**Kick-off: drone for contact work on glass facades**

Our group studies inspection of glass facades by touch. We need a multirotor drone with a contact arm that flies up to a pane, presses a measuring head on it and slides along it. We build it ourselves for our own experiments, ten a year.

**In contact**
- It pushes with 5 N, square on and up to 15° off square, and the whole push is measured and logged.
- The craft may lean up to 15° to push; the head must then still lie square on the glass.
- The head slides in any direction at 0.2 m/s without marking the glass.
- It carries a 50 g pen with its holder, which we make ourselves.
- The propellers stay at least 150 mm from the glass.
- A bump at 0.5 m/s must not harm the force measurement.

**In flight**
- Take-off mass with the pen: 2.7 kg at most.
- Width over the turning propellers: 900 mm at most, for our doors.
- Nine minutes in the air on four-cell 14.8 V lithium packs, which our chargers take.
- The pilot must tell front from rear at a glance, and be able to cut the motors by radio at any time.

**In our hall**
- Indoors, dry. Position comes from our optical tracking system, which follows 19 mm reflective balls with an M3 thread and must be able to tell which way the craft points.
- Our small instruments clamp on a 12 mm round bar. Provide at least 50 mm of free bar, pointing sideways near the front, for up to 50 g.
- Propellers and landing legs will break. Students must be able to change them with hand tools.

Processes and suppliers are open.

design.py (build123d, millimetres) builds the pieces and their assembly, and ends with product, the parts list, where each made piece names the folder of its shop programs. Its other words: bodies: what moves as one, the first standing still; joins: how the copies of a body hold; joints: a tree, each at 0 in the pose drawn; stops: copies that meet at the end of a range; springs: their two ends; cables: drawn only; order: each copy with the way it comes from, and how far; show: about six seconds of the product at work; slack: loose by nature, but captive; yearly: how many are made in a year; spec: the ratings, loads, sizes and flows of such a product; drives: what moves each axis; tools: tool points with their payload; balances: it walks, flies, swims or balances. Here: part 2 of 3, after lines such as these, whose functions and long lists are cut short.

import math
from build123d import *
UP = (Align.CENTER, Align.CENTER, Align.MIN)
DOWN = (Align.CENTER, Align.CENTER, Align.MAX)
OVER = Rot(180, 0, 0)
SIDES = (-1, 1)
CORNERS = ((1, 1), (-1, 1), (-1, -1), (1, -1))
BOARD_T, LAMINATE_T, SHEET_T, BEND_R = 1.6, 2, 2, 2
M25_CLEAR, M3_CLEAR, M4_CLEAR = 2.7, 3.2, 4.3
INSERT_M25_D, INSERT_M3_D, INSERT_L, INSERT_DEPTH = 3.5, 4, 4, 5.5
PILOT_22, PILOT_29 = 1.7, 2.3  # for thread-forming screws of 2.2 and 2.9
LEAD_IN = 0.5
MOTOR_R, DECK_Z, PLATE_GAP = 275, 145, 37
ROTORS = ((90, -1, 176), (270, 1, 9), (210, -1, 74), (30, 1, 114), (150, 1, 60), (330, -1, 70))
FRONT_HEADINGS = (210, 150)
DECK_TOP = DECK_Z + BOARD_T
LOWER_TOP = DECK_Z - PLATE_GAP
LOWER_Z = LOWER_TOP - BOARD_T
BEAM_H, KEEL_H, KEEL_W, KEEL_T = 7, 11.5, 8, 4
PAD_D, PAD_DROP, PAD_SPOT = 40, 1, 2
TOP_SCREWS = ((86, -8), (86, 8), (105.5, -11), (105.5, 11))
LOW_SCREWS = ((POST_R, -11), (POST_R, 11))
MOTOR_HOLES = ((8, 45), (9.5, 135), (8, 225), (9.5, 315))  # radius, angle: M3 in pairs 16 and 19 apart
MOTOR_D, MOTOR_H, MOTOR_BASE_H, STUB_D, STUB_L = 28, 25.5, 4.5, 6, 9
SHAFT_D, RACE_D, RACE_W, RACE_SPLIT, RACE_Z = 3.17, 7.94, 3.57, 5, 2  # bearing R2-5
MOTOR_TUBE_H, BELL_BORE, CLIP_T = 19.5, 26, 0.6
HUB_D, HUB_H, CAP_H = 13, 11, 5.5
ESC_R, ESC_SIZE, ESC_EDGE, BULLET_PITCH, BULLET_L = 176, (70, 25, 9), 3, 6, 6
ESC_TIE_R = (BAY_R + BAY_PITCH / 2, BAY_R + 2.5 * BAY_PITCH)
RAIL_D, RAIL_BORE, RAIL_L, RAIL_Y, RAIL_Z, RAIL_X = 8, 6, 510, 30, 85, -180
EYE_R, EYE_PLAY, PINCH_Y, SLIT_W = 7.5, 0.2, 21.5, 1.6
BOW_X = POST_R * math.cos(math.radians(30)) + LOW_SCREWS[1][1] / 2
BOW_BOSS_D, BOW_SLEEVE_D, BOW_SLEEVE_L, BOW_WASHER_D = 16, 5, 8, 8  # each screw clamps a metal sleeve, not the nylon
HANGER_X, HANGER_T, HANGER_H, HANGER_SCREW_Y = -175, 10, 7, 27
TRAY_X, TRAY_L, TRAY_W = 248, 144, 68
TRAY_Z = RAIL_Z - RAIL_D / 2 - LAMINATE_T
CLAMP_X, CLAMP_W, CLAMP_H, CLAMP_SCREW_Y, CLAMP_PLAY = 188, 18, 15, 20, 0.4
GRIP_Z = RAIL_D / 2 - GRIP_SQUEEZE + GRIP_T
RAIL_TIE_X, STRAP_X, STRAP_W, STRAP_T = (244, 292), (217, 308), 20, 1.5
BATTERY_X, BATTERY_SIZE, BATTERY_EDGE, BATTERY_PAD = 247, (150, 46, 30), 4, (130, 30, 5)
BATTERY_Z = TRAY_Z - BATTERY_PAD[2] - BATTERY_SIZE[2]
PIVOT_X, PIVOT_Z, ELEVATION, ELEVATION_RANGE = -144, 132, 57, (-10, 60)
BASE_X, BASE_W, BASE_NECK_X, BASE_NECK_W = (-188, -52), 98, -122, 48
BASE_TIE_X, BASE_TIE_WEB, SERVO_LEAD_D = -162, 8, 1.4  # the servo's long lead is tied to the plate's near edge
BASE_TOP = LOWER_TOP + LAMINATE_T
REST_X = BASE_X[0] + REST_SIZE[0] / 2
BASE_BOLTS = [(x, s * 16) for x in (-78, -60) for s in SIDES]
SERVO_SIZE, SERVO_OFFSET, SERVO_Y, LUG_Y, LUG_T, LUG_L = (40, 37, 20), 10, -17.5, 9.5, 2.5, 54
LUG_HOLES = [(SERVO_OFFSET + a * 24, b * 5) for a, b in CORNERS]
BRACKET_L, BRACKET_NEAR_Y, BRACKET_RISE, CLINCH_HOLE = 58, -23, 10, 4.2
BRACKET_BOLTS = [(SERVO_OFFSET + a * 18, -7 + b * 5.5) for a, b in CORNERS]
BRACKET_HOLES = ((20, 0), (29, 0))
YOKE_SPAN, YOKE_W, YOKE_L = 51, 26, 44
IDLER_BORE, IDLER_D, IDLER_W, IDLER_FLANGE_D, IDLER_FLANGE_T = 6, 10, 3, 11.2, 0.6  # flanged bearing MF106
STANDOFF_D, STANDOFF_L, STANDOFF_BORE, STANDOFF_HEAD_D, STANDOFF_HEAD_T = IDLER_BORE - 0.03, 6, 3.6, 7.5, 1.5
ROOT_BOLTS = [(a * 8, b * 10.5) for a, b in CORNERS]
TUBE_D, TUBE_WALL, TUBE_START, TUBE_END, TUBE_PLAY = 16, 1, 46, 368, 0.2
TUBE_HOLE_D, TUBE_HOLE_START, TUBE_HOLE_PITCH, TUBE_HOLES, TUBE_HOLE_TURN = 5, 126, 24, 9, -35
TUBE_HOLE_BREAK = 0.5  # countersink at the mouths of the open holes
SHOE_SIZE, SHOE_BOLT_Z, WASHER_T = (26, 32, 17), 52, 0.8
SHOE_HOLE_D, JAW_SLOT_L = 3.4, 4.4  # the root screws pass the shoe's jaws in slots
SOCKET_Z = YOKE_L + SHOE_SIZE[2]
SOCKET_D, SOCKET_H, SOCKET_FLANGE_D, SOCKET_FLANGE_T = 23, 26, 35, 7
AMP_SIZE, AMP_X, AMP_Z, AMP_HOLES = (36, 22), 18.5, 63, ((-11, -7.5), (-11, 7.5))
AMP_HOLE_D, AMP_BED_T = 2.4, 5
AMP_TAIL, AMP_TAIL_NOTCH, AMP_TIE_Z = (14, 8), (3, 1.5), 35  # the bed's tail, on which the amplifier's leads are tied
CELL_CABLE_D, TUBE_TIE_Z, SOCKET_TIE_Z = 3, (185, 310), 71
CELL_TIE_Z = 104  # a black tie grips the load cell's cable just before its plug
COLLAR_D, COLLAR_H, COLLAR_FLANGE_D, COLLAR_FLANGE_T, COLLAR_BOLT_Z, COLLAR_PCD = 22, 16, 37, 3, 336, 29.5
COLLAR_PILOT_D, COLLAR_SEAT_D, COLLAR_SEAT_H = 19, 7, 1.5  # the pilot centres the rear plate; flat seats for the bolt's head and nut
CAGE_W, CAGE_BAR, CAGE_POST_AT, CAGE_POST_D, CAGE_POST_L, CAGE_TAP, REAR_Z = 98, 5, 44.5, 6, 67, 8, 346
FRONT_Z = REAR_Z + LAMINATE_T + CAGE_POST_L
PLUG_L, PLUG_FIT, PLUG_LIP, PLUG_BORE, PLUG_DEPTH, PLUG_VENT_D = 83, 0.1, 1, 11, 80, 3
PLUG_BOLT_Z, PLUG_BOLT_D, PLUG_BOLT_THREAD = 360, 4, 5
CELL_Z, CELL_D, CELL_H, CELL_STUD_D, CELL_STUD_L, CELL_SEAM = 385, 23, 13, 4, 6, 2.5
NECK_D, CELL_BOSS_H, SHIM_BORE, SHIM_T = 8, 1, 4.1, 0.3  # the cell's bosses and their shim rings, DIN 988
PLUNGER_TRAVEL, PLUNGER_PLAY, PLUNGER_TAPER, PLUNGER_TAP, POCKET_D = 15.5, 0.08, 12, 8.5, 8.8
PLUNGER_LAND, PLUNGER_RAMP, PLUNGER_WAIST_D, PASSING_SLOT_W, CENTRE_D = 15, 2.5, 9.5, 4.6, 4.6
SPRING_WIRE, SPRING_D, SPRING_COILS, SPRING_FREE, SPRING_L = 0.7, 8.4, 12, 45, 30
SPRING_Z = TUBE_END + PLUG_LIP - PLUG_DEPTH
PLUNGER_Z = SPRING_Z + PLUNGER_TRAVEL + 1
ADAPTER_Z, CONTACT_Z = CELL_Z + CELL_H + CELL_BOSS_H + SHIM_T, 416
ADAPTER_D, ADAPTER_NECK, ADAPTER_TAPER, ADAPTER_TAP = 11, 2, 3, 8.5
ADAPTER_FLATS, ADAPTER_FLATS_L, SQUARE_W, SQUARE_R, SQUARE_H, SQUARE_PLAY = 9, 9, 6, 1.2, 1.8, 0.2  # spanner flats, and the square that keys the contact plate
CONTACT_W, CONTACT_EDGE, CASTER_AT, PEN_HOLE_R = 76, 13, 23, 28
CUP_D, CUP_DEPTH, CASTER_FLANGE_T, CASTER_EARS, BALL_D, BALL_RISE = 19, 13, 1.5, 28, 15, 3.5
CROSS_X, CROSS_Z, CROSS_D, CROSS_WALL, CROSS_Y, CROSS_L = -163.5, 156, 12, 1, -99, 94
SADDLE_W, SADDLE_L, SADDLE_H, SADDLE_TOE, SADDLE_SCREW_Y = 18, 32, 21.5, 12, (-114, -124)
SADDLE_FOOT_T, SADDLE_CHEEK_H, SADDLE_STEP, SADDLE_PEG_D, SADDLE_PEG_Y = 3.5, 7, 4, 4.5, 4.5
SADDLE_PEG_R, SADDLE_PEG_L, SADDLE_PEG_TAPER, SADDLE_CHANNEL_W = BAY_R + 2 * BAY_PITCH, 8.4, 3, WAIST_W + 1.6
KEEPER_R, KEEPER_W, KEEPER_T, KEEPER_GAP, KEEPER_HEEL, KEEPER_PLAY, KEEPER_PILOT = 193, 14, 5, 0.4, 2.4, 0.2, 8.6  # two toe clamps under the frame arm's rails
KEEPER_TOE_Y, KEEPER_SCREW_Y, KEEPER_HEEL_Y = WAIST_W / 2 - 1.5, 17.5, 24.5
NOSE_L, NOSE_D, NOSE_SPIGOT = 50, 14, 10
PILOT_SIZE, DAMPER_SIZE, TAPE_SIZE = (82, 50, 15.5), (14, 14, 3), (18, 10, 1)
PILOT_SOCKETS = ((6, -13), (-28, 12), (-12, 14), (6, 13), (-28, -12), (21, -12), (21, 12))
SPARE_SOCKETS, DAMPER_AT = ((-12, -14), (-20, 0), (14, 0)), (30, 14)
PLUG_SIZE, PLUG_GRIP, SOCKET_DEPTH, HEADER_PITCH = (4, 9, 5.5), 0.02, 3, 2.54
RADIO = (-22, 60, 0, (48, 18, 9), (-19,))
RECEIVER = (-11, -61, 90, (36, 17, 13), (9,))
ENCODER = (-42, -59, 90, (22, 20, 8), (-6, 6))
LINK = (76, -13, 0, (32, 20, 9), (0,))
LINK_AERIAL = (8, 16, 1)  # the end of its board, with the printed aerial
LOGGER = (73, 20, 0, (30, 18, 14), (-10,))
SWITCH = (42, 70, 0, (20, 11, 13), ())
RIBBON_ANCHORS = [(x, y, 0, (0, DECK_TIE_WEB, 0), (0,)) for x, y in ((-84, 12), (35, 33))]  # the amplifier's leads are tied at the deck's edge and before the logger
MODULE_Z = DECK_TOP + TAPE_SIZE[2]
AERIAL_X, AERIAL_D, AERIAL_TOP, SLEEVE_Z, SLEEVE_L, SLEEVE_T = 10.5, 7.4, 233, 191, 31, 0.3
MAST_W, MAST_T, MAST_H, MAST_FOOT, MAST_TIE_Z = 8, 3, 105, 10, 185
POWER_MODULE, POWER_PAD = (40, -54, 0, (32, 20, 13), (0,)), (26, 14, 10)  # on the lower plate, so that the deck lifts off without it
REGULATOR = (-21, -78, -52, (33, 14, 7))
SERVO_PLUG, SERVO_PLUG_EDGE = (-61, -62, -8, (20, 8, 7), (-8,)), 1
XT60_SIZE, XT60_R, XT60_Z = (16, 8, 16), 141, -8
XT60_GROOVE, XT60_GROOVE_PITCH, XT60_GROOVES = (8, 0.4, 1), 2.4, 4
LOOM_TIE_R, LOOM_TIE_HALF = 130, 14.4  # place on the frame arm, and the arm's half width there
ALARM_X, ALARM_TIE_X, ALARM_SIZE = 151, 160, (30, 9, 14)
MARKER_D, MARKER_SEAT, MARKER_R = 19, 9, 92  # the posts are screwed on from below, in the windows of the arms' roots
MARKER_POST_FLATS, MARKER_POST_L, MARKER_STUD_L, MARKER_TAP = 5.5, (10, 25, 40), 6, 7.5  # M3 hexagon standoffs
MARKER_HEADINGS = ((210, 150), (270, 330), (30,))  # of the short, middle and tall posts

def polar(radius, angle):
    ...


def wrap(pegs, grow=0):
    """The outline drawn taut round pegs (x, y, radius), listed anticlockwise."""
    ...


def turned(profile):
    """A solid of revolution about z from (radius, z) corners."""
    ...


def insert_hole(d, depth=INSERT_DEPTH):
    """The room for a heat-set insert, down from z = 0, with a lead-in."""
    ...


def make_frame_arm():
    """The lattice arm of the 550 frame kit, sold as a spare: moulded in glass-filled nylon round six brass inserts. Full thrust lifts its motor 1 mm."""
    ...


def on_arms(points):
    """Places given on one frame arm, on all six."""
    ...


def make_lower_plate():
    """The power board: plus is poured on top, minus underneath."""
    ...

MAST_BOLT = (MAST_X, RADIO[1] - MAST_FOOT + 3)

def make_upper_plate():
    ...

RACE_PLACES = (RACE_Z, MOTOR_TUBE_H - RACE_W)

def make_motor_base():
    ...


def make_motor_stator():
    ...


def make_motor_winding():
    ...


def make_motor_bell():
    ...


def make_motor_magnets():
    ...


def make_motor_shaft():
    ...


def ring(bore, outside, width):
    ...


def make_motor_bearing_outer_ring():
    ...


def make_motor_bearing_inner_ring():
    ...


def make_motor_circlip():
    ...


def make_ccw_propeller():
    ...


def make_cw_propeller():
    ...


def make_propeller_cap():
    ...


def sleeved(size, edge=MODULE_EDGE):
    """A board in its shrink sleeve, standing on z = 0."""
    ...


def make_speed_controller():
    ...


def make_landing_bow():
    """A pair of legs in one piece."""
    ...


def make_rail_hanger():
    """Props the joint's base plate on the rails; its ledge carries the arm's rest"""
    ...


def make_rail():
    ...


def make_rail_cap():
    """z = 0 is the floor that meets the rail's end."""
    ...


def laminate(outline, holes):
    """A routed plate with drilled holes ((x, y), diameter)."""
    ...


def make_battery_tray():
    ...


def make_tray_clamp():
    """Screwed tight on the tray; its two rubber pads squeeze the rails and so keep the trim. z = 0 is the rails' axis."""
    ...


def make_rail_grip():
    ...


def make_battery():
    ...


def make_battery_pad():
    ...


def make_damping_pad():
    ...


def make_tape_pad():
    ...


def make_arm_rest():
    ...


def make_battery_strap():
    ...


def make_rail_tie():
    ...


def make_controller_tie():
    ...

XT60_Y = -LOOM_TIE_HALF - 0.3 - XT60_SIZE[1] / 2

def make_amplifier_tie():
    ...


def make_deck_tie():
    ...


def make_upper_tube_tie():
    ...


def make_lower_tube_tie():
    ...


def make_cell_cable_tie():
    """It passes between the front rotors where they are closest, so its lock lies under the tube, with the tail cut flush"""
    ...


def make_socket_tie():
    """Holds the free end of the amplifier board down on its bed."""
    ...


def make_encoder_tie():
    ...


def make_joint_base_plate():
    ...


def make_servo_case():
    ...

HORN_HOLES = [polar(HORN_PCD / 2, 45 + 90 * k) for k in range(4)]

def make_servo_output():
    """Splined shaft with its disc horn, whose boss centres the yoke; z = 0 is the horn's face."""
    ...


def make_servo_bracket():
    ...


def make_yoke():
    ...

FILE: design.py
def make_idler_outer_ring():
    """z = 0 is the flange's face, which stops on the yoke."""
    with BuildPart() as race:
        Cylinder(IDLER_FLANGE_D / 2, IDLER_FLANGE_T, align=UP)
        Cylinder(IDLER_D / 2, IDLER_W - IDLER_FLANGE_T, align=DOWN)
        Hole(IDLER_BORE / 2 + 0.9)
    return race.part


def make_idler_inner_ring():
    return ring(IDLER_BORE, IDLER_BORE + 1.4, IDLER_W)


def make_idler_standoff():
    """The joint's floating side: the bearing slides on it, and its head keeps the bearing in the yoke.
    Its bore is wide, and its screw is tightened last, so that it settles on the servo's axis. z = 0 is the face on the bracket."""
    r, bore, head, top = STANDOFF_D / 2, STANDOFF_BORE / 2, STANDOFF_HEAD_D / 2, STANDOFF_L + STANDOFF_HEAD_T
    return turned([(bore, 0), (r - 0.3, 0), (r, 0.3), (r, STANDOFF_L), (head, STANDOFF_L), (head, top - 0.3), (head - 0.3, top), (bore, top)])


# Contact arm

TUBE_BORE, PLUG_BOLT_HOLE = TUBE_D + TUBE_PLAY, PLUG_BOLT_D + 0.1


def make_tube_shoe():
    """Takes the tube's end; the cross bolt pins the tube and draws the slit bore onto it.
    Its nut is tightened to 0.3 N m over its running torque before the root screws go in, which then hold the jaws as set."""
    depth, width, height = SHOE_SIZE
    with BuildPart() as shoe:
        Box(*SHOE_SIZE, align=UP)
        fillet(shoe.edges().filter_by(Axis.Z), 3)
        with Locations((0, 0, TUBE_START - YOKE_L)):
            Cylinder(TUBE_BORE / 2, height, align=UP, mode=Mode.SUBTRACT)
        with Locations((0, 0, height - 2 * LEAD_IN)):
            Cone(TUBE_BORE / 2 - LEAD_IN, TUBE_BORE / 2 + LEAD_IN, 2 * LEAD_IN, align=UP, mode=Mode.SUBTRACT)
        Hole(TUBE_D / 2 - TUBE_WALL - 1)
        Box(depth, SLIT_W, height, align=(Align.MAX, Align.CENTER, Align.MIN), mode=Mode.SUBTRACT)
        with Locations(*[(x, y) for x, y in ROOT_BOLTS if x > 0]):
            Hole(SHOE_HOLE_D / 2)
        with BuildSketch():
            with Locations(*[(x, y) for x, y in ROOT_BOLTS if x < 0]):
                SlotOverall(JAW_SLOT_L, SHOE_HOLE_D, rotation=90)
        extrude(amount=height, mode=Mode.SUBTRACT)
        with Locations(Pos(0, 0, SHOE_BOLT_Z - YOKE_L) * Rot(90, 0, 0)):
            Hole(M4_CLEAR / 2)
    return shoe.part


def make_root_socket():
    """The amplifier board lies on one flat bed from end to end, so that neither its screws nor its tie can bend it."""
    seat_hole, (length, width), middle = insert_hole(INSERT_M3_D, INSERT_DEPTH - 1), AMP_SIZE, AMP_Z - SOCKET_Z
    with BuildPart() as socket:
        Cylinder(SOCKET_FLANGE_D / 2, SOCKET_FLANGE_T, align=UP)
        Cylinder(SOCKET_D / 2, SOCKET_H, align=UP)
        fillet(socket.edges().filter_by(GeomType.CIRCLE).group_by(Axis.Z)[1], 1.2)
        Box(AMP_X, width, middle + length / 2, align=(Align.MIN, Align.CENTER, Align.MIN))
        with BuildSketch(Plane.YZ.offset(AMP_X)):  # the bed runs on beside the shoe
            with Locations((0, middle - length / 2)):
                Rectangle(width, length / 2 - middle, align=(Align.CENTER, Align.MIN))
                RectangleRounded(AMP_TAIL[1], 2 * AMP_TAIL[0], 1)
            with Locations(*[(s * AMP_TAIL[1] / 2, AMP_TIE_Z - SOCKET_Z) for s in SIDES]):
                Rectangle(2 * AMP_TAIL_NOTCH[1], AMP_TAIL_NOTCH[0], mode=Mode.SUBTRACT)
            with Locations(*[(y, middle + along) for along, y in AMP_HOLES]):
                Circle(PILOT_22 / 2, mode=Mode.SUBTRACT)
        extrude(amount=-AMP_BED_T)
        Hole(TUBE_BORE / 2)
        chamfer(socket.edges().filter_by(GeomType.CIRCLE).group_by(Axis.Z)[-1], 0.8)
        with Locations(*[Pos(place) * OVER for place in ROOT_BOLTS]):
            add(seat_hole, mode=Mode.SUBTRACT)
            Cylinder(M3_CLEAR / 2, SOCKET_FLANGE_T, align=DOWN, mode=Mode.SUBTRACT)
    return socket.part


def tube_holes():
    """Place along the arm, turn about it and diameter of each cross hole."""
    return ([(SHOE_BOLT_Z, 90, M4_CLEAR)] + [(TUBE_HOLE_START + k * TUBE_HOLE_PITCH, TUBE_HOLE_TURN, TUBE_HOLE_D) for k in range(TUBE_HOLES)]
            + [(z, 0, PLUG_BOLT_HOLE) for z in (COLLAR_BOLT_Z, PLUG_BOLT_Z)])


def tube_mouths():
    """Place along the arm and turn about it of both mouths of each lightening hole, where a hand or the cable meets them."""
    return [(z, turn + side) for z, turn, d in tube_holes() if d == TUBE_HOLE_D for side in (0, 180)]


def make_arm_tube():
    with BuildPart() as tube:
        Cylinder(TUBE_D / 2, TUBE_END - TUBE_START, align=UP)
        Hole(TUBE_D / 2 - TUBE_WALL)
        for z, turn, d in tube_holes():
            with Locations(Pos(0, 0, z - TUBE_START) * Rot(0, 0, turn) * Rot(0, 90, 0)):
                Hole(d / 2)
        with Locations(*[Pos(0, 0, z - TUBE_START) * Rot(0, 0, turn) * Rot(0, 90, 0) * Pos(0, 0, TUBE_D / 2) for z, turn in tube_mouths()]):
            CounterSinkHole(TUBE_HOLE_D / 2, TUBE_HOLE_D / 2 + TUBE_HOLE_BREAK, TUBE_WALL, 90)
    return tube.part


def make_amplifier_board():
    """Bridge amplifier and converter for the load cell."""
    with BuildPart() as board:
        with BuildSketch():
            RectangleRounded(*AMP_SIZE, 2)
        extrude(amount=BOARD_T)
        with Locations(*AMP_HOLES):
            Hole(AMP_HOLE_D / 2)
    return board.part


COLLAR_HOLES = [polar(COLLAR_PCD / 2, 45 + 90 * k) for k in range(4)]
CAGE_POSTS = [(a * CAGE_POST_AT, b * CAGE_POST_AT) for a, b in CORNERS]


def make_head_collar():
    """Bonded to the tube with epoxy, and pinned by a shoulder screw. z = 0 is the face on the rear plate."""
    bolt = Pos(0, 0, COLLAR_BOLT_Z - REAR_Z) * Rot(0, 90, 0)
    with BuildPart() as collar:
        Cylinder(COLLAR_FLANGE_D / 2, COLLAR_FLANGE_T, align=DOWN)
        Cylinder(COLLAR_D / 2, COLLAR_H, align=DOWN)
        Cylinder(COLLAR_PILOT_D / 2, LAMINATE_T - 0.2, align=UP)
        chamfer(collar.edges().sort_by(Axis.Z)[-1], 0.3)
        with Locations(bolt):
            Cylinder(COLLAR_SEAT_D / 2, COLLAR_D + 2 * COLLAR_SEAT_H)
        Hole(TUBE_BORE / 2)
        chamfer(collar.edges().filter_by(GeomType.CIRCLE).group_by(Axis.Z)[0], LEAD_IN)
        with Locations(bolt):
            Hole(PLUG_BOLT_HOLE / 2)
        with Locations(*COLLAR_HOLES):
            Hole(M3_CLEAR / 2)
    return collar.part


REAR_HOLES = [(place, M3_CLEAR) for place in COLLAR_HOLES + CAGE_POSTS]
FRONT_HOLES = [(place, M3_CLEAR) for place in CAGE_POSTS]


def make_rear_plate():
    with BuildSketch() as outline:
        RectangleRounded(CAGE_W, CAGE_W, 3)
        Circle(COLLAR_PILOT_D / 2 + 0.15, mode=Mode.SUBTRACT)
    return laminate(outline.sketch, REAR_HOLES)


def make_front_frame():
    """Takes knocks from the side, and on its four nylon screw heads all of a hard touch that the plunger's spring doesn't. It stands clear of the contact plate."""
    with BuildSketch() as outline:
        RectangleRounded(CAGE_W, CAGE_W, 3)
        RectangleRounded(CAGE_W - 2 * CAGE_BAR, CAGE_W - 2 * CAGE_BAR, 13, mode=Mode.SUBTRACT)
    return laminate(outline.sketch, FRONT_HOLES)


def caster_places():
    return [Pos(a * CASTER_AT, b * CASTER_AT) * Rot(0, 0, -45 * a * b) for a, b in CORNERS]


CASTER_BOLTS = [tuple((place * Pos(s * CASTER_EARS / 2, 0)).position)[:2] for place in caster_places() for s in SIDES]
PEN_HOLES = [polar(PEN_HOLE_R, 90 * k) for k in range(4)]  # for the pen's holder
CONTACT_HOLES = [(place, M3_CLEAR) for place in CASTER_BOLTS + PEN_HOLES]


def make_contact_plate():
    """Stands on the load cell alone, which so reads the whole push. Its balls reach the wall before the cage up to 17 degrees off square, even on the diagonal."""
    with BuildSketch() as outline:
        RectangleRounded(CONTACT_W, CONTACT_W, CONTACT_EDGE)
        RectangleRounded(SQUARE_W + SQUARE_PLAY, SQUARE_W + SQUARE_PLAY, SQUARE_R, mode=Mode.SUBTRACT)
        with Locations(*caster_places()):
            Circle(CUP_D / 2 + 0.2, mode=Mode.SUBTRACT)
    return laminate(outline.sketch, CONTACT_HOLES)


def make_cage_post():
    with BuildPart() as post:
        Cylinder(CAGE_POST_D / 2, CAGE_POST_L, align=UP)
        chamfer(post.edges().filter_by(GeomType.CIRCLE), 0.3)
        with Locations(Pos(0, 0, CAGE_POST_L), Rot(180, 0, 0)):
            Cylinder(1.5, CAGE_TAP, align=DOWN, mode=Mode.SUBTRACT)
            Cylinder(1.25, CAGE_TAP + 2, align=DOWN, mode=Mode.SUBTRACT)
    return post.part


PLUG_D, PLUG_DRILL, M4_TAP_DRILL = TUBE_D - 2 * TUBE_WALL - PLUG_FIT, PLUG_BORE - 0.2, 3.3
PLUG_HOLES = [(z - TUBE_END, PLUG_BOLT_HOLE) for z in (PLUG_BOLT_Z, COLLAR_BOLT_Z)]
PLUG_UNREAMED = 0.6


def centre_depth(bore):
    """How far the 60 degree lathe centre reaches down to a bore."""
    return (CENTRE_D - bore) / 2 / math.tan(math.radians(30))


def make_tube_plug():
    """The plunger's long bearing and the spring's seat, vented through its floor; z = 0 is the shoulder on the tube's end."""
    bore, floor, vent = PLUG_BORE / 2, PLUG_LIP - PLUG_DEPTH, PLUG_VENT_D / 2
    blank = turned([(CENTRE_D / 2, -PLUG_L), (PLUG_D / 2 - LEAD_IN, -PLUG_L), (PLUG_D / 2, LEAD_IN - PLUG_L), (PLUG_D / 2, 0), (TUBE_D / 2, 0), (TUBE_D / 2, PLUG_LIP), (bore + 0.3, PLUG_LIP),
                    (bore, PLUG_LIP - 0.3), (bore, floor + PLUG_UNREAMED), (PLUG_DRILL / 2, floor + PLUG_UNREAMED), (PLUG_DRILL / 2, floor), (vent, floor),
                    (vent, centre_depth(PLUG_VENT_D) - PLUG_L)])
    with BuildPart() as plug:
        add(blank)
        for z, d in PLUG_HOLES:
            with Locations(Pos(0, 0, z) * Rot(0, 90, 0)):
                Hole(d / 2)
    return plug.part


PLUNGER_D, PLUNGER_BODY, PLUNGER_L = PLUG_BORE - PLUNGER_PLAY, TUBE_END + PLUG_LIP - PLUNGER_Z, CELL_Z - CELL_BOSS_H - SHIM_T - PLUNGER_Z
POCKET_DEPTH = SPRING_Z + SPRING_L - PLUNGER_Z
PLUNGER_JOURNAL = [(PLUNGER_D, PLUNGER_LAND), (PLUNGER_WAIST_D, PLUNGER_LAND + PLUNGER_RAMP), (PLUNGER_WAIST_D, PLUNGER_BODY - PLUNGER_LAND - PLUNGER_RAMP),
                   (PLUNGER_D, PLUNGER_BODY - PLUNGER_LAND)]  # diameter and z, from the rear land through the waist to the front land
PLUNGER_SLOTS = [(z + PLUNGER_TRAVEL / 2 - PLUNGER_Z, width) for z, width in ((PLUG_BOLT_Z, PLUG_BOLT_HOLE), (COLLAR_BOLT_Z, PASSING_SLOT_W))]


def make_plunger():
    """Runs on two lands. The plug bolt's shoulder runs in the front slot, keeps it from turning and ends its travel; the collar bolt passes the rear slot freely. z = 0 is the tail."""
    r, neck, pocket, hole = PLUNGER_D / 2, NECK_D / 2, POCKET_D / 2, CELL_STUD_D / 2
    blank = turned([(pocket, 0), (r - LEAD_IN, 0), (r, LEAD_IN), *[(d / 2, z) for d, z in PLUNGER_JOURNAL], (r, PLUNGER_BODY), (neck, PLUNGER_BODY + PLUNGER_TAPER),
                    (neck, PLUNGER_L - 0.3), (neck - 0.3, PLUNGER_L), (CENTRE_D / 2, PLUNGER_L), (hole, PLUNGER_L - centre_depth(CELL_STUD_D)), (hole, PLUNGER_L - PLUNGER_TAP),
                    (0, PLUNGER_L - PLUNGER_TAP), (0, POCKET_DEPTH), (pocket, POCKET_DEPTH)])
    with BuildPart() as plunger:
        add(blank)
        with BuildSketch(Plane.YZ):
            for z, width in PLUNGER_SLOTS:
                with Locations((0, z)):
                    SlotCenterToCenter(PLUNGER_TRAVEL, width, rotation=90)
        extrude(amount=PLUNGER_D, both=True, mode=Mode.SUBTRACT)
    return plunger.part


def make_plunger_spring():
    return ring(SPRING_D - 2 * SPRING_WIRE, SPRING_D, SPRING_L)


def make_load_cell():
    """Plunger and adapter are screwed down on its bosses with 0.5 N m and thread locker, so that the faces carry the bending, not the studs.
    The shim between is picked, and lapped if need be, until gland and contact plate point as drawn."""
    with BuildPart() as cell:
        Cylinder(CELL_D / 2, CELL_H, align=UP)
        chamfer(cell.edges().filter_by(GeomType.CIRCLE), 0.8)
        with BuildSketch(Plane.XY.offset(CELL_SEAM)):  # seam of the cover
            Circle(CELL_D)
            Circle(CELL_D / 2 - 0.3, mode=Mode.SUBTRACT)
        extrude(amount=0.4, mode=Mode.SUBTRACT)
        with Locations((0, 0, CELL_H / 2)):
            Cylinder(NECK_D / 2, CELL_H + 2 * CELL_BOSS_H)
            Cylinder(CELL_STUD_D / 2, CELL_H + 2 * (CELL_BOSS_H + CELL_STUD_L))
        with Locations(Pos(0, 0, CELL_H / 2) * Rot(0, 90, 0)):
            Cylinder(2.3, CELL_D / 2 + 2.5, align=UP)  # cable gland
    return cell.part


ADAPTER_L = CONTACT_Z - ADAPTER_Z


def make_cell_adapter():
    """Screwed to the contact plate on the bench, held by its flats; z = 0 is the face on the shim."""
    r, neck = ADAPTER_D / 2, NECK_D / 2
    blank = turned([(0, 0), (neck - 0.3, 0), (neck, 0.3), (neck, ADAPTER_NECK), (r, ADAPTER_NECK + ADAPTER_TAPER), (r, ADAPTER_L), (0, ADAPTER_L)])
    with BuildPart() as adapter:
        add(blank)
        with BuildSketch(Plane.XY.offset(ADAPTER_L)):
            RectangleRounded(SQUARE_W, SQUARE_W, SQUARE_R)
        extrude(amount=SQUARE_H)
        with Locations(*[(s * (ADAPTER_FLATS + ADAPTER_D) / 2, 0) for s in SIDES]):
            Box(ADAPTER_D, ADAPTER_D, ADAPTER_FLATS_L, align=UP, mode=Mode.SUBTRACT)
        Hole(M4_TAP_DRILL / 2)
        with Locations(Pos(0, 0, ADAPTER_L + SQUARE_H), Rot(180, 0, 0)):
            Cylinder(CELL_STUD_D / 2, ADAPTER_TAP, align=DOWN, mode=Mode.SUBTRACT)
    return adapter.part


def make_caster_cup():
    """z = 0 is the flange's face on the contact plate."""
    flange = wrap([(-CASTER_EARS / 2, 0, 3.5), (0, -1, CUP_D / 2 + 0.5), (CASTER_EARS / 2, 0, 3.5), (0, 1, CUP_D / 2 + 0.5)])
    with BuildPart() as cup:
        Cylinder(CUP_D / 2, CUP_DEPTH, align=DOWN)
        fillet(cup.edges().sort_by(Axis.Z)[0], 7)
        extrude(flange, CASTER_FLANGE_T, dir=(0, 0, 1))
        Cone(CUP_D / 2, BALL_D / 2 + 0.6, BALL_RISE + 2.5, align=UP)
        with Locations((0, 0, BALL_RISE)):
            Sphere(BALL_D / 2 + 0.05, mode=Mode.SUBTRACT)
        with Locations(*[(s * CASTER_EARS / 2, 0) for s in SIDES]):
            Hole(M3_CLEAR / 2)
    return cup.part


def make_caster_ball():
    with BuildPart() as ball:
        Sphere(BALL_D / 2)
    return ball.part


# Cross tube

KEEPER_SIDES = [Pos(KEEPER_R, 0) * Rot(0, 0, turn) for turn in (0, 180)]  # on the frame arm: the near side, the far side


def make_cross_tube_saddle():
    """Origin: on the frame arm's top, under the tube's inner end. Its foot straddles the arm, two pegs sit in the lattice, and a keeper on each side clamps it down."""
    axis_z, bore, on_arm = CROSS_Z - DECK_Z, CROSS_D + TUBE_PLAY, Pos(-CROSS_X, -CROSS_Y) * Rot(0, 0, FRONT_HEADINGS[0])
    sides, sole = [on_arm * side for side in KEEPER_SIDES], KEEPER_GAP - BEAM_H
    with BuildPart() as saddle:
        with Locations((0, -SADDLE_L / 2, SADDLE_H)):
            Box(SADDLE_W, SADDLE_L, SADDLE_H + SADDLE_STEP, align=DOWN)
        fillet(saddle.edges().filter_by(Axis.Y).group_by(Axis.Z)[-1], 5)
        with Locations(sides[0] * Pos(0, 0, sole)):
            Box(KEEPER_W, 2 * KEEPER_HEEL_Y, SADDLE_FOOT_T - sole, align=UP)
        Box(SADDLE_W, SADDLE_TOE, SADDLE_CHEEK_H, align=(Align.CENTER, Align.MIN, Align.MIN))
        with Locations(Pos(0, 0, axis_z) * Rot(-90, 0, 0)):  # room for the nose between the cheeks
            Cylinder(NOSE_D / 2 + 0.4, SADDLE_TOE, align=UP, mode=Mode.SUBTRACT)
        with Locations(sides[0]):  # the channel that the arm lies in
            Box(4 * SADDLE_W, SADDLE_CHANNEL_W, BEAM_H, align=DOWN, mode=Mode.SUBTRACT)
        with BuildSketch():  # the pegs fill their windows from rib to rib, so the saddle can't slide along the arm
            with Locations(*[on_arm * Pos(SADDLE_PEG_R, s * SADDLE_PEG_Y) for s in SIDES]):
                SlotOverall(SADDLE_PEG_L, SADDLE_PEG_D)
        extrude(amount=-SADDLE_STEP, taper=SADDLE_PEG_TAPER)
        with Locations(*[side * Pos(0, KEEPER_HEEL_Y, KEEPER_HEEL - BEAM_H) for side in sides]):  # the rebate that a keeper's heel stands in, which keeps it from turning
            Box(KEEPER_W, 2 * (KEEPER_HEEL + KEEPER_PLAY), KEEPER_HEEL, align=DOWN, mode=Mode.SUBTRACT)
        with Locations(*[side * Pos(0, KEEPER_SCREW_Y, sole) for side in sides]):
            Cylinder(PILOT_29 / 2, KEEPER_PILOT, align=UP, mode=Mode.SUBTRACT)
        with Locations(Pos(0, 0, axis_z) * Rot(90, 0, 0)):
            Hole(bore / 2)
        with Locations(Pos(0, -SADDLE_L, axis_z) * Rot(-90, 0, 0)):
            Cone(bore / 2 + LEAD_IN, bore / 2 - LEAD_IN, 2 * LEAD_IN, align=UP, mode=Mode.SUBTRACT)
        with Locations(*[(0, y - CROSS_Y, axis_z) for y in SADDLE_SCREW_Y]):
            Cylinder(INSERT_M3_D / 2, SADDLE_H, align=UP, mode=Mode.SUBTRACT)
    return saddle.part


def make_saddle_keeper():
    """A toe clamp: its heel stands on the saddle, and its screw draws the toe up against the arm's rail, clear of the speed controller. The origin is on the spine, at the rails' underside"""
    heel = KEEPER_HEEL_Y - KEEPER_HEEL
    with BuildPart() as keeper:
        with BuildSketch(Plane.YZ) as side:
            Polygon((KEEPER_TOE_Y, -KEEPER_T), (KEEPER_HEEL_Y, -KEEPER_T), (KEEPER_HEEL_Y, KEEPER_HEEL), (heel, KEEPER_HEEL), (heel, 0), (KEEPER_TOE_Y, 0), align=None)
            chamfer(side.vertices().group_by(Axis.Y)[0], 2)
        extrude(amount=KEEPER_W / 2, both=True)
        with Locations((0, KEEPER_SCREW_Y)):
            Hole(M3_CLEAR / 2)
    return keeper.part


def make_cross_tube():
    return ring(CROSS_D - 2 * CROSS_WALL, CROSS_D, CROSS_L)


def make_cross_tube_nose():
    """z = 0 is the shoulder on the tube's end."""
    spigot = CROSS_D / 2 - CROSS_WALL - 0.1
    with BuildPart() as nose:
        with BuildSketch(Plane.XZ):
            with BuildLine():
                Polyline((0, NOSE_L), (0, -NOSE_SPIGOT), (spigot - LEAD_IN, -NOSE_SPIGOT), (spigot, LEAD_IN - NOSE_SPIGOT), (spigot, 0), (CROSS_D / 2, 0))
                ThreePointArc((CROSS_D / 2, 0), (NOSE_D / 2, NOSE_L / 3), (3, NOSE_L))
                Line((3, NOSE_L), (0, NOSE_L))
            make_face()
        revolve(axis=Axis.Z)
        with Locations((0, 0, -NOSE_SPIGOT)):
            Cylinder(spigot - 1.5, NOSE_SPIGOT + NOSE_L - 10, align=UP, mode=Mode.SUBTRACT)
    return nose.part


# Deck

def plug_outline():
    with BuildSketch() as outline:
        Rectangle(*PLUG_SIZE[:2])
        with Locations((PLUG_SIZE[0] / 2, 0)):
            Rectangle(1.2, 2)  # key
    return outline.sketch


def make_flight_controller():
    length, width, height = PILOT_SIZE
    socket = plug_outline()
    with BuildPart() as pilot:
        with BuildSketch() as plan:
            with BuildLine():
                for s in SIDES:
                    ThreePointArc((-length / 2, s * width / 2), (0, s * (width / 2 - 2.5)), (length / 2, s * width / 2))
                    Line((s * length / 2, -width / 2), (s * length / 2, width / 2))
            make_face()
            fillet(plan.vertices(), 6)
        extrude(amount=height)
        chamfer(pilot.edges().group_by(Axis.Z)[-1], 1.5)
        with BuildSketch(Plane.XY.offset(height)):
            with Locations(*PILOT_SOCKETS):
                add(socket)
            with Locations(*SPARE_SOCKETS):
                Rectangle(4, 8)
        extrude(amount=-SOCKET_DEPTH, mode=Mode.SUBTRACT)
        with Locations((-3, 0, height)):
            Cylinder(3, 0.8, align=UP)  # status lamp
        with Locations((length / 2, 0, height / 2)):
            Box(3, 12 * HEADER_PITCH, 3 * HEADER_PITCH)  # plugs on the output header
    return pilot.part


def make_signal_plug():
    outline = plug_outline()
    with BuildPart() as plug:
        with BuildSketch():
            add(outline)
            offset(amount=PLUG_GRIP, kind=Kind.INTERSECTION)
        extrude(amount=PLUG_SIZE[2])
    return plug.part


def with_socket(module, end, width, d=0):
    """A sleeved module with a header of that width on one end and, if d is given, an aerial socket of diameter d on the other."""
    length, _, height = module[3]
    body = sleeved(module[3])
    with BuildPart() as piece:
        add(body)
        with Locations((end * length / 2, 0, height / 2)):
            Box(4, width, 3)
        if d:
            with Locations(Pos(-end * length / 2, 0, height / 2) * Rot(0, 90, 0)):
                Cylinder(d / 2, 6)
    return piece.part


def make_telemetry_radio():
    return with_socket(RADIO, -1, 9, d=6.3)


AERIAL_Z = MODULE_Z + RADIO[3][2] / 2


def make_aerial():
    """Origin: the knuckle, on the axis of the radio's socket."""
    reach = AERIAL_X - RADIO[0] - RADIO[3][0] / 2 - 3
    with BuildPart() as aerial:
        with Locations((0, 0, -AERIAL_D / 2 - 0.6)):
            Cylinder(AERIAL_D / 2, AERIAL_TOP - AERIAL_Z + AERIAL_D / 2 + 0.6, align=UP)
        fillet(aerial.edges().sort_by(Axis.Z)[-1], 3)
        with Locations(Rot(0, -90, 0)):
            Cylinder(AERIAL_D / 2 - 0.3, reach, align=UP)
    return aerial.part


def make_aerial_sleeve():
    return ring(AERIAL_D, AERIAL_D + 2 * SLEEVE_T, SLEEVE_L)


def make_aerial_mast():
    """The red strip that keeps the aerial upright."""
    with BuildPart() as mast:
        with BuildSketch(Plane.YZ) as side:
            with BuildLine():
                Polyline((-MAST_FOOT - 1, 0), (MAST_T / 2, 0), (MAST_T / 2, MAST_H), (-MAST_T / 2, MAST_H), (-MAST_T / 2, MAST_T), (-MAST_FOOT - 1, MAST_T), close=True)
            make_face()
            fillet(side.vertices().group_by(Axis.Y)[1].sort_by(Axis.X)[-1], 1.5)
        extrude(amount=MAST_W / 2, both=True)
        with Locations((0, MAST_BOLT[1] - RADIO[1])):
            Hole(M3_CLEAR / 2)
        with Locations((-MAST_W / 2, 0, SLEEVE_Z - DECK_TOP - 1)):  # room for the aerial's sleeve
            Box(1, 2 * MAST_T, MAST_H, align=UP, mode=Mode.SUBTRACT)
    return mast.part


def make_receiver():
    return with_socket(RECEIVER, 1, 12)


def make_pulse_encoder():
    return with_socket(ENCODER, 1, 12)


def make_position_link():
    """Its printed aerial stands out over the deck's rear edge, away from the wiring."""
    body = with_socket(LINK, -1, 9)
    with BuildPart() as link:
        add(body)
        with Locations((LINK[3][0] / 2, 0, LINK[3][2] / 2)):
            Box(*LINK_AERIAL, align=(Align.MIN, Align.CENTER, Align.CENTER))
    return link.part


def make_force_logger():
    return with_socket(LOGGER, -1, 12)


def make_arming_switch():
    body = sleeved(SWITCH[3])
    with BuildPart() as switch:
        add(body)
        with Locations((-3, 0, SWITCH[3][2])):
            Cylinder(3, 1.5, align=UP)
    return switch.part


def make_power_module():
    return sleeved(POWER_MODULE[3])


def make_servo_regulator():
    return sleeved(REGULATOR[3])


def make_servo_plug():
    body, (_, width, height) = sleeved(SERVO_PLUG[3], SERVO_PLUG_EDGE), SERVO_PLUG[3]
    with BuildPart() as pair:
        add(body)
        with BuildSketch(Plane.YZ):  # seam between the halves
            with Locations((0, height / 2)):
                Rectangle(width + 1, height + 1)
                RectangleRounded(width - 0.6, height - 0.6, SERVO_PLUG_EDGE, mode=Mode.SUBTRACT)
        extrude(amount=0.2, both=True, mode=Mode.SUBTRACT)
    return pair.part


def make_cell_alarm():
    return sleeved(ALARM_SIZE)


def xt60(nose):
    """Half of an XT60 pair along x, keyed by two bevels; the halves meet at x = 0."""
    length, thick, high = XT60_SIZE
    with BuildSketch(Plane.YZ) as shell:
        Rectangle(thick, high)
        chamfer(shell.vertices().group_by(Axis.Y)[0], 2.2)
    with BuildSketch(Plane.YZ) as core:
        Rectangle(thick - 2, high - 2)
        chamfer(core.vertices().group_by(Axis.Y)[0], 1.7)
        if nose:
            offset(amount=PLUG_GRIP, kind=Kind.INTERSECTION)
    with BuildPart() as half:
        extrude(shell.sketch, length - 4 if nose else length, dir=(1 if nose else -1, 0, 0))
        extrude(core.sketch, 7.5, dir=(-1, 0, 0), mode=Mode.ADD if nose else Mode.SUBTRACT)
        with Locations(*[(6 if nose else 5 - length, s * thick / 2, (k + 1 - XT60_GROOVES / 2) * XT60_GROOVE_PITCH) for s in SIDES for k in range(XT60_GROOVES)]):  # finger grip
            Box(XT60_GROOVE[0], 2 * XT60_GROOVE[1], XT60_GROOVE[2], mode=Mode.SUBTRACT)
    return half.part


def make_battery_plug():
    return xt60(nose=True)


def make_battery_socket():
    return xt60(nose=False)


def make_marker():
    """z = 0 is the seat."""
    with BuildPart() as marker:
        with Locations((0, 0, MARKER_SEAT)):
            Sphere(MARKER_D / 2)
        split(bisect_by=Plane.XY)
        Cylinder(1.5, MARKER_TAP, align=UP, mode=Mode.SUBTRACT)
    return marker.part

def marker_post(length):
    """Tapped below, with a stud above; z = 0 is the face on the deck."""
    with BuildPart() as post:
        with BuildSketch():
            RegularPolygon(MARKER_POST_FLATS / 2, 6, major_radius=False)
        extrude(amount=length)
        Cylinder(1.5, length + MARKER_STUD_L, align=UP)
        Cylinder(1.5, MARKER_TAP, align=UP, mode=Mode.SUBTRACT)
    return post.part


# Standard parts

def screw(d, length, head_d, head_h, edge, key):
    with BuildPart() as piece:
        Cylinder(head_d / 2, head_h, align=UP)
        fillet(piece.edges().sort_by(Axis.Z)[-1], edge)
        Cylinder(d / 2, length, align=DOWN)
        chamfer(piece.edges().sort_by(Axis.Z)[0], 0.12 * d)
        with BuildSketch(Plane.XY.offset(head_h)):
            RegularPolygon(key / 2, 6, major_radius=False)
        extrude(amount=-0.55 * head_h, mode=Mode.SUBTRACT)
    return piece.part


def cap_screw(d, length):
    head_d, key = {2.5: (4.5, 2), 3: (5.5, 2.5), 4: (7, 3)}[d]
    return screw(d, length, head_d, d, 0.1 * d, key)


def button_screw(d, length):
    return screw(d, length, 1.9 * d, 0.55 * d, 0.46 * d, {3: 2, 4: 2.5}[d])


def pan_screw(d, length):
    with BuildPart() as piece:
        Cylinder(2.8 * d / 3, 0.8 * d, align=UP)
        fillet(piece.edges().sort_by(Axis.Z)[-1], 0.55 * d)
        Cylinder(d / 2, length, align=DOWN)
        with Locations(Pos(0, 0, 0.8 * d), Pos(0, 0, 0.8 * d) * Rot(0, 0, 90)):
            Box(d, 0.2 * d, 0.4 * d, align=DOWN, mode=Mode.SUBTRACT)
    return piece.part


def shoulder_screw(length):
    """Its nut is tightened on the shoulder, and doesn't squeeze the tube onto the plunger."""
    threaded = screw(3, length + PLUG_BOLT_THREAD, 6, 3, 0.3, 2.5)
    with BuildPart() as bolt:
        add(threaded)
        Cylinder(PLUG_BOLT_D / 2, length, align=DOWN)
    return bolt.part


def set_screw(d, length):
    with BuildPart() as piece:
        Cylinder(d / 2, length, align=DOWN)
        chamfer(piece.edges().sort_by(Axis.Z)[0], 0.12 * d)
        with BuildSketch():
            RegularPolygon(d / 4, 6, major_radius=False)
        extrude(amount=-0.65 * d, mode=Mode.SUBTRACT)
    return piece.part


def tapping_screw(d, length):
    with BuildPart() as piece:
        Cylinder(0.95 * d, 0.83 * d, align=UP)
        fillet(piece.edges().sort_by(Axis.Z)[-1], 0.35 * d)
        Cylinder(d / 2, length - 0.8 * d, align=DOWN)
        with Locations((0, 0, -length)):
            Cone(0.1 * d, d / 2, 0.8 * d, align=UP)
        with Locations(Pos(0, 0, 0.83 * d), Pos(0, 0, 0.83 * d) * Rot(0, 0, 90)):
            Box(d, 0.2 * d, 0.4 * d, align=DOWN, mode=Mode.SUBTRACT)
    return piece.part


def lock_nut(d):
    flats, height, crown = {3: (5.5, 2.4, 4), 4: (7, 3.2, 5)}[d]
    with BuildPart() as piece:
        with BuildSketch():
            RegularPolygon(flats / 2, 6, major_radius=False)
        extrude(amount=height)
        with Locations((0, 0, height)):
            Cone(0.47 * flats, 0.4 * flats, crown - height, align=UP)
        Hole(d / 2)
    return piece.part


def make_clinch_nut():
    with BuildPart() as piece:
        Cylinder(3.15, 1.5, align=UP)
        Cylinder(CLINCH_HOLE / 2, 0.9, align=DOWN)
        Hole(1.5)
    return piece.part


def insert(d):
    with BuildPart() as piece:
        Cylinder((d + 1) / 2, INSERT_L, align=DOWN)
        Hole(d / 2)
    return piece.part


# Places

TO_NEAR, TO_FAR, TO_UPPER, TO_LOWER = Rot(90, 0, 0), Rot(-90, 0, 0), Rot(0, 90, 0), Rot(0, -90, 0)  # turn z to -y, +y, +x, -x
ACROSS = Location(Plane.YZ)  # stands a band round x
ARMS = [Rot(0, 0, heading) * Pos(0, 0, DECK_Z) for heading, _, _ in ROTORS]
FRONT = [heading in FRONT_HEADINGS for heading, _, _ in ROTORS]
MOTORS = [arm * Pos(MOTOR_R, 0, -PAD_DROP) for arm in ARMS]
HUBS = [motor * Rot(0, 0, parked - heading) * Pos(0, 0, MOTOR_H) for motor, (heading, _, parked) in zip(MOTORS, ROTORS)]
CCW, CW = ([k for k, rotor in enumerate(ROTORS) if rotor[1] == sense] for sense in (1, -1))
CCW_MOTORS, CW_MOTORS = [MOTORS[k] for k in CCW], [MOTORS[k] for k in CW]
PIVOT = Pos(PIVOT_X, 0, PIVOT_Z)
BOOM = PIVOT * Rot(0, ELEVATION - 90, 0)
AMPLIFIER = BOOM * Location(Plane((AMP_X, 0, AMP_Z), x_dir=(0, 0, 1), z_dir=(1, 0, 0)))
CASTERS = [BOOM * Pos(0, 0, CONTACT_Z + LAMINATE_T) * place for place in caster_places()]
PILOT_Z = DECK_TOP + DAMPER_SIZE[2]
MARKER_POSTS = [[Rot(0, 0, heading) * Pos(MARKER_R, 0, DECK_TOP) for heading in headings] for headings in MARKER_HEADINGS]
UNDER_BOW = [abs(abs(x) - BOW_X) < 0.1 for x, _ in on_arms(LOW_SCREWS)]
BOW_SEATS = [Pos(x, y, LOWER_Z - BOW_SLEEVE_L) for (x, y), bowed in zip(on_arms(LOW_SCREWS), UNDER_BOW) if bowed]
XT60 = ARMS[5] * Pos(XT60_R, XT60_Y, XT60_Z)
POWER_Z, LOW_SEAT = LOWER_TOP + POWER_PAD[2], LOWER_TOP + TAPE_SIZE[2]
ALARM = Pos(ALARM_X, -RAIL_Y - (RAIL_D + ALARM_SIZE[1]) / 2, RAIL_Z - ALARM_SIZE[2] / 2)
IDLER = PIVOT * Pos(0, -YOKE_SPAN / 2 - SHEET_T) * TO_NEAR
STANDOFF = PIVOT * Pos(0, BRACKET_NEAR_Y) * TO_NEAR
COLLAR_ACROSS = COLLAR_D + 2 * COLLAR_SEAT_H
KEEPERS = [ARMS[2] * side * Pos(0, 0, -BEAM_H) for side in KEEPER_SIDES]
AMP_ANCHOR = AMPLIFIER * Pos(AMP_TIE_Z - AMP_Z, 0)
BASE_ANCHOR = Pos(BASE_TIE_X, (BASE_TIE_WEB - BASE_W) / 2, BASE_TOP)
BRACKET_ANCHOR = PIVOT * Pos(BRACKET_HOLES[1][0], 0)
LOOM_ANCHOR = ARMS[2] * Pos(LOOM_TIE_R, 0)
DECK_ANCHORS = [Pos(x, y, DECK_TOP) for x, y, *_ in RIBBON_ANCHORS]


def seat(module, z=MODULE_Z):
    return Pos(module[0], module[1], z) * Rot(0, 0, module[2])


def ties(module, z=MODULE_Z):
    return [seat(module, z) * Pos(along, 0) * ACROSS for along in module[4]]


if __name__ == "__main__":
    frame_arm, ccw_propeller, cw_propeller, cap = make_frame_arm(), make_ccw_propeller(), make_cw_propeller(), make_propeller_cap()
    motor_base, stator, winding, bell, magnets = make_motor_base(), make_motor_stator(), make_motor_winding(), make_motor_bell(), make_motor_magnets()
    shaft, circlip, outer_ring, inner_ring = make_motor_shaft(), make_motor_circlip(), make_motor_bearing_outer_ring(), make_motor_bearing_inner_ring()
    esc, esc_tie, bow, rail, rail_tie, strap = make_speed_controller(), make_controller_tie(), make_landing_bow(), make_rail(), make_rail_tie(), make_battery_strap()
    post, cup, ball, marker, rail_cap = make_cage_post(), make_caster_cup(), make_caster_ball(), make_marker(), make_rail_cap()
    short_post, middle_post, tall_post = (marker_post(length) for length in MARKER_POST_L)
    damper, tape, plug, encoder_tie, grip = make_damping_pad(), make_tape_pad(), make_signal_plug(), make_encoder_tie(), make_rail_grip()
    frame_insert, m3_insert, m3_lock_nut, shim = insert(2.5), insert(3), lock_nut(3), ring(SHIM_BORE, NECK_D, SHIM_T)
    keeper, keeper_screw, deck_tie = make_saddle_keeper(), tapping_screw(2.9, 13), make_deck_tie()
    frame_screw, bow_screw, motor_screw, root_screw = cap_screw(2.5, 5), cap_screw(2.5, 14), cap_screw(3, 8), cap_screw(3, 25)
    m3x5, m3x6, m3x8, m3x10 = (button_screw(3, length) for length in (5, 6, 8, 10))
    pinch_screw, small_screw, tube_screw, nylon_screw = tapping_screw(2.9, 16), tapping_screw(2.2, 6.5), set_screw(3, 5), pan_screw(3, 8)
    m4_washer, bow_washer, bow_sleeve = ring(M4_CLEAR, 9, WASHER_T), ring(M25_CLEAR, BOW_WASHER_D, WASHER_T), ring(M25_CLEAR, BOW_SLEEVE_D, BOW_SLEEVE_L)
    assembly = Compound(children=[
        Pos(0, 0, LOWER_Z) * make_lower_plate(),  # Lower plate-1
        Pos(0, 0, DECK_Z) * make_upper_plate(),  # Upper plate-1
        *[arm * frame_arm for arm, front in zip(ARMS, FRONT) if not front],  # White arm
        *[arm * frame_arm for arm, front in zip(ARMS, FRONT) if front],  # Black arm
        *[arm * Pos(place) * frame_insert for arm in ARMS for place in TOP_SCREWS],  # Upper insert
        *[arm * Pos(x, y, -PLATE_GAP) * OVER * frame_insert for arm in ARMS for x, y in LOW_SCREWS],  # Lower insert
        *[Pos(x, y, DECK_TOP) * frame_screw for x, y in on_arms(TOP_SCREWS)],  # Upper screw
        *[Pos(x, y, LOWER_Z) * OVER * frame_screw for (x, y), bowed in zip(on_arms(LOW_SCREWS), UNDER_BOW) if not bowed],  # Lower screw
        *[place * bow_sleeve for place in BOW_SEATS],  # Bow sleeve
        *[place * OVER * bow_washer for place in BOW_SEATS],  # Bow washer
        *[place * OVER * Pos(0, 0, WASHER_T) * bow_screw for place in BOW_SEATS],  # Bow screw
        *[motor * motor_base for motor in CCW_MOTORS],  # Motor base
        *[motor * stator for motor in CCW_MOTORS],  # Motor stator
        *[motor * winding for motor in CCW_MOTORS],  # Motor winding
        *[motor * Pos(0, 0, z) * outer_ring for motor in CCW_MOTORS for z in RACE_PLACES],  # Motor bearing outer ring
        *[motor * Pos(0, 0, z) * inner_ring for motor in CCW_MOTORS for z in RACE_PLACES],  # Motor bearing inner ring
        *[motor * bell for motor in CCW_MOTORS],  # Motor bell
        *[motor * magnets for motor in CCW_MOTORS],  # Motor magnets
        *[motor * shaft for motor in CCW_MOTORS],  # Motor shaft
        *[motor * Pos(0, 0, RACE_Z - CLIP_T) * circlip for motor in CCW_MOTORS],  # Motor circlip
        *[motor * motor_base for motor in CW_MOTORS],  # CW motor base
        *[motor * stator for motor in CW_MOTORS],  # CW motor stator
        *[motor * winding for motor in CW_MOTORS],  # CW motor winding
        *[motor * Pos(0, 0, z) * outer_ring for motor in CW_MOTORS for z in RACE_PLACES],  # CW motor bearing outer ring
        *[motor * Pos(0, 0, z) * inner_ring for motor in CW_MOTORS for z in RACE_PLACES],  # CW motor bearing inner ring
        *[motor * bell for motor in CW_MOTORS],  # CW motor bell
        *[motor * magnets for motor in CW_MOTORS],  # CW motor magnets
        *[motor * shaft for motor in CW_MOTORS],  # CW motor shaft
        *[motor * Pos(0, 0, RACE_Z - CLIP_T) * circlip for motor in CW_MOTORS],  # CW motor circlip
        *[motor * Pos(*polar(*hole), PAD_DROP - BEAM_H + PAD_SPOT) * OVER * motor_screw for motor in MOTORS for hole in MOTOR_HOLES],  # Motor screw
        *[HUBS[k] * ccw_propeller for k in CCW],  # CCW propeller
        *[HUBS[k] * cw_propeller for k in CW],  # CW propeller
        *[HUBS[k] * Pos(0, 0, HUB_H) * cap for k in CCW],  # Silver hub cap
        *[HUBS[k] * Pos(0, 0, HUB_H) * cap for k in CW],  # Black hub cap
        *[arm * Pos(ESC_R, 0, -KEEL_H - ESC_SIZE[2]) * esc for arm in ARMS],  # Speed controller
        *[arm * Pos(r, 0) * ACROSS * esc_tie for arm in ARMS for r in ESC_TIE_R],  # Controller tie
        *[Pos(s * BOW_X, 0) * bow for s in SIDES],  # Landing bow
        Pos(HANGER_X, 0) * make_rail_hanger(),  # Rail hanger-1
        *[Pos(RAIL_X, s * RAIL_Y, RAIL_Z) * TO_UPPER * rail for s in SIDES],  # Rail
        *[Pos(RAIL_X + RAIL_L, s * RAIL_Y, RAIL_Z) * TO_UPPER * rail_cap for s in SIDES],  # Rail cap
        Pos(REST_X, 0, LOWER_TOP) * make_arm_rest(),  # Arm rest-1
        *[Pos(x, s * PINCH_Y, RAIL_Z - EYE_R) * OVER * pinch_screw for x in (-BOW_X, BOW_X, HANGER_X) for s in SIDES],  # Pinch screw
        *[Pos(HANGER_X, s * HANGER_SCREW_Y, LOWER_TOP) * m3_insert for s in SIDES],  # Hanger insert
        *[Pos(HANGER_X, s * HANGER_SCREW_Y, BASE_TOP) * m3x6 for s in SIDES],  # Hanger screw
        Pos(TRAY_X, 0, TRAY_Z) * make_battery_tray(),  # Battery tray-1
        Pos(CLAMP_X, 0, RAIL_Z) * make_tray_clamp(),  # Tray clamp-1
        *[Pos(CLAMP_X, s * CLAMP_SCREW_Y, RAIL_Z - RAIL_D / 2) * OVER * m3_insert for s in SIDES],  # Clamp insert
        *[Pos(CLAMP_X, s * RAIL_Y, RAIL_Z + GRIP_Z) * grip for s in SIDES],  # Rail grip
        *[Pos(CLAMP_X, s * CLAMP_SCREW_Y, TRAY_Z) * OVER * m3x8 for s in SIDES],  # Clamp screw
        *[Pos(x, s * RAIL_Y, RAIL_Z) * ACROSS * rail_tie for x in RAIL_TIE_X for s in SIDES],  # Rail tie
        Pos(BATTERY_X, 0, TRAY_Z - BATTERY_PAD[2]) * make_battery_pad(),  # Battery pad-1
        Pos(BATTERY_X, 0, BATTERY_Z) * make_battery(),  # Battery-1
        *[Pos(x, 0) * ACROSS * strap for x in STRAP_X],  # Battery strap
        Pos(0, 0, LOWER_TOP) * make_joint_base_plate(),  # Joint base plate-1
        *[Pos(x, y, LOWER_Z) * OVER * m3x10 for x, y in BASE_BOLTS],  # Base screw
        *[Pos(x, y, BASE_TOP) * m3_lock_nut for x, y in BASE_BOLTS],  # Base nut
        PIVOT * make_servo_bracket(),  # Servo bracket-1
        *[Pos(PIVOT_X + x, y, LOWER_TOP) * OVER * m3x10 for x, y in BRACKET_BOLTS],  # Bracket screw
        *[Pos(PIVOT_X + x, y, BASE_TOP + SHEET_T) * m3_lock_nut for x, y in BRACKET_BOLTS],  # Bracket nut
        PIVOT * make_servo_case(),  # Servo case-1
        BOOM * Pos(0, YOKE_SPAN / 2) * TO_FAR * make_servo_output(),  # Servo output-1
        *[PIVOT * Pos(x, LUG_Y + LUG_T, z) * TO_FAR * m3x6 for x, z in LUG_HOLES],  # Lug screw
        PIVOT * Pos(0, BRACKET_NEAR_Y + SHEET_T) * TO_FAR * make_clinch_nut(),  # Idler nut-1
        STANDOFF * make_idler_standoff(),  # Idler standoff-1
        IDLER * Pos(0, 0, IDLER_FLANGE_T - IDLER_W) * make_idler_inner_ring(),  # Idler inner ring-1
        IDLER * make_idler_outer_ring(),  # Idler outer ring-1
        STANDOFF * Pos(0, 0, STANDOFF_L + STANDOFF_HEAD_T) * button_screw(3, 12),  # Idler screw-1
        BOOM * make_yoke(),  # Yoke-1
        *[BOOM * Pos(x, YOKE_SPAN / 2 + SHEET_T, z) * TO_FAR * m3x5 for x, z in HORN_HOLES],  # Horn screw
        BOOM * Pos(0, 0, YOKE_L) * make_tube_shoe(),  # Tube shoe-1
        BOOM * Pos(0, 0, SOCKET_Z) * make_root_socket(),  # Root socket-1
        *[BOOM * Pos(x, y, SOCKET_Z) * OVER * m3_insert for x, y in ROOT_BOLTS],  # Socket insert
        *[BOOM * Pos(x, y, YOKE_L - SHEET_T) * OVER * root_screw for x, y in ROOT_BOLTS],  # Root screw
        BOOM * Pos(0, 0, TUBE_START) * make_arm_tube(),  # Arm tube-1
        *[BOOM * Pos(0, s * SHOE_SIZE[1] / 2, SHOE_BOLT_Z) * Rot(-90 * s, 0, 0) * m4_washer for s in SIDES],  # Shoe washer
        BOOM * Pos(0, -SHOE_SIZE[1] / 2 - WASHER_T, SHOE_BOLT_Z) * TO_NEAR * cap_screw(4, 40),  # Shoe bolt-1
        BOOM * Pos(0, SHOE_SIZE[1] / 2 + WASHER_T, SHOE_BOLT_Z) * TO_FAR * lock_nut(4),  # Shoe nut-1
        AMPLIFIER * make_amplifier_board(),  # Amplifier board-1
        *[AMPLIFIER * Pos(x, y, BOARD_T) * small_screw for x, y in AMP_HOLES],  # Amplifier screw
        BOOM * Pos(0, 0, SOCKET_TIE_Z) * make_socket_tie(),  # Socket tie-1
        AMP_ANCHOR * ACROSS * make_amplifier_tie(),  # Amplifier tie-1
        BOOM * Pos(0, 0, CELL_TIE_Z) * make_cell_cable_tie(),  # Cell cable tie-1
        BOOM * Pos(0, 0, TUBE_TIE_Z[0]) * make_lower_tube_tie(),  # Lower tube tie-1
        BOOM * Pos(0, 0, TUBE_TIE_Z[1]) * make_upper_tube_tie(),  # Upper tube tie-1
        BOOM * Pos(0, 0, REAR_Z) * make_head_collar(),  # Head collar-1
        BOOM * Pos(COLLAR_ACROSS / 2, 0, COLLAR_BOLT_Z) * TO_UPPER * shoulder_screw(COLLAR_ACROSS),  # Collar bolt-1
        BOOM * Pos(-COLLAR_ACROSS / 2, 0, COLLAR_BOLT_Z) * TO_LOWER * m3_lock_nut,  # Collar nut-1
        BOOM * Pos(0, 0, REAR_Z) * make_rear_plate(),  # Rear plate-1
        *[BOOM * Pos(x, y, REAR_Z + LAMINATE_T) * m3x10 for x, y in COLLAR_HOLES],  # Flange screw
        *[BOOM * Pos(x, y, REAR_Z - COLLAR_FLANGE_T) * OVER * m3_lock_nut for x, y in COLLAR_HOLES],  # Flange nut
        *[BOOM * Pos(x, y, REAR_Z + LAMINATE_T) * post for x, y in CAGE_POSTS],  # Cage post
        BOOM * Pos(0, 0, FRONT_Z) * make_front_frame(),  # Front frame-1
        *[BOOM * Pos(x, y, REAR_Z) * OVER * m3x8 for x, y in CAGE_POSTS],  # Rear post screw
        *[BOOM * Pos(x, y, FRONT_Z + LAMINATE_T) * nylon_screw for x, y in CAGE_POSTS],  # Front post screw
        BOOM * Pos(0, 0, TUBE_END) * make_tube_plug(),  # Tube plug-1
        BOOM * Pos(TUBE_D / 2, 0, PLUG_BOLT_Z) * TO_UPPER * shoulder_screw(TUBE_D),  # Plug bolt-1
        BOOM * Pos(-TUBE_D / 2, 0, PLUG_BOLT_Z) * TO_LOWER * m3_lock_nut,  # Plug nut-1
        BOOM * Pos(0, 0, SPRING_Z) * make_plunger_spring(),  # Plunger spring-1
        BOOM * Pos(0, 0, PLUNGER_Z) * make_plunger(),  # Plunger-1
        BOOM * Pos(0, 0, CELL_Z) * make_load_cell(),  # Load cell-1
        *[BOOM * Pos(0, 0, z) * shim for z in (PLUNGER_Z + PLUNGER_L, ADAPTER_Z - SHIM_T)],  # Cell shim
        BOOM * Pos(0, 0, ADAPTER_Z) * make_cell_adapter(),  # Cell adapter-1
        BOOM * Pos(0, 0, CONTACT_Z) * make_contact_plate(),  # Contact plate-1
        BOOM * Pos(0, 0, CONTACT_Z + LAMINATE_T) * m4_washer,  # Contact washer-1
        BOOM * Pos(0, 0, CONTACT_Z + LAMINATE_T + WASHER_T) * button_screw(4, 8),  # Contact screw-1
        *[caster * cup for caster in CASTERS],  # Caster cup
        *[caster * Pos(0, 0, BALL_RISE) * ball for caster in CASTERS],  # Caster ball
        *[BOOM * Pos(x, y, CONTACT_Z + LAMINATE_T + CASTER_FLANGE_T) * m3x8 for x, y in CASTER_BOLTS],  # Caster screw
        *[BOOM * Pos(x, y, CONTACT_Z) * OVER * m3_lock_nut for x, y in CASTER_BOLTS],  # Caster nut
        Pos(CROSS_X, CROSS_Y, DECK_Z) * make_cross_tube_saddle(),  # Cross tube saddle-1
        *[place * keeper for place in KEEPERS],  # Saddle keeper
        *[place * Pos(0, KEEPER_SCREW_Y, -KEEPER_T) * OVER * keeper_screw for place in KEEPERS],  # Keeper screw
        *[Pos(CROSS_X, y, DECK_Z + SADDLE_H) * m3_insert for y in SADDLE_SCREW_Y],  # Saddle insert
        *[Pos(CROSS_X, y, CROSS_Z + CROSS_D / 2 + 5) * tube_screw for y in SADDLE_SCREW_Y],  # Cross tube screw
        Pos(CROSS_X, CROSS_Y, CROSS_Z) * TO_NEAR * make_cross_tube(),  # Cross tube-1
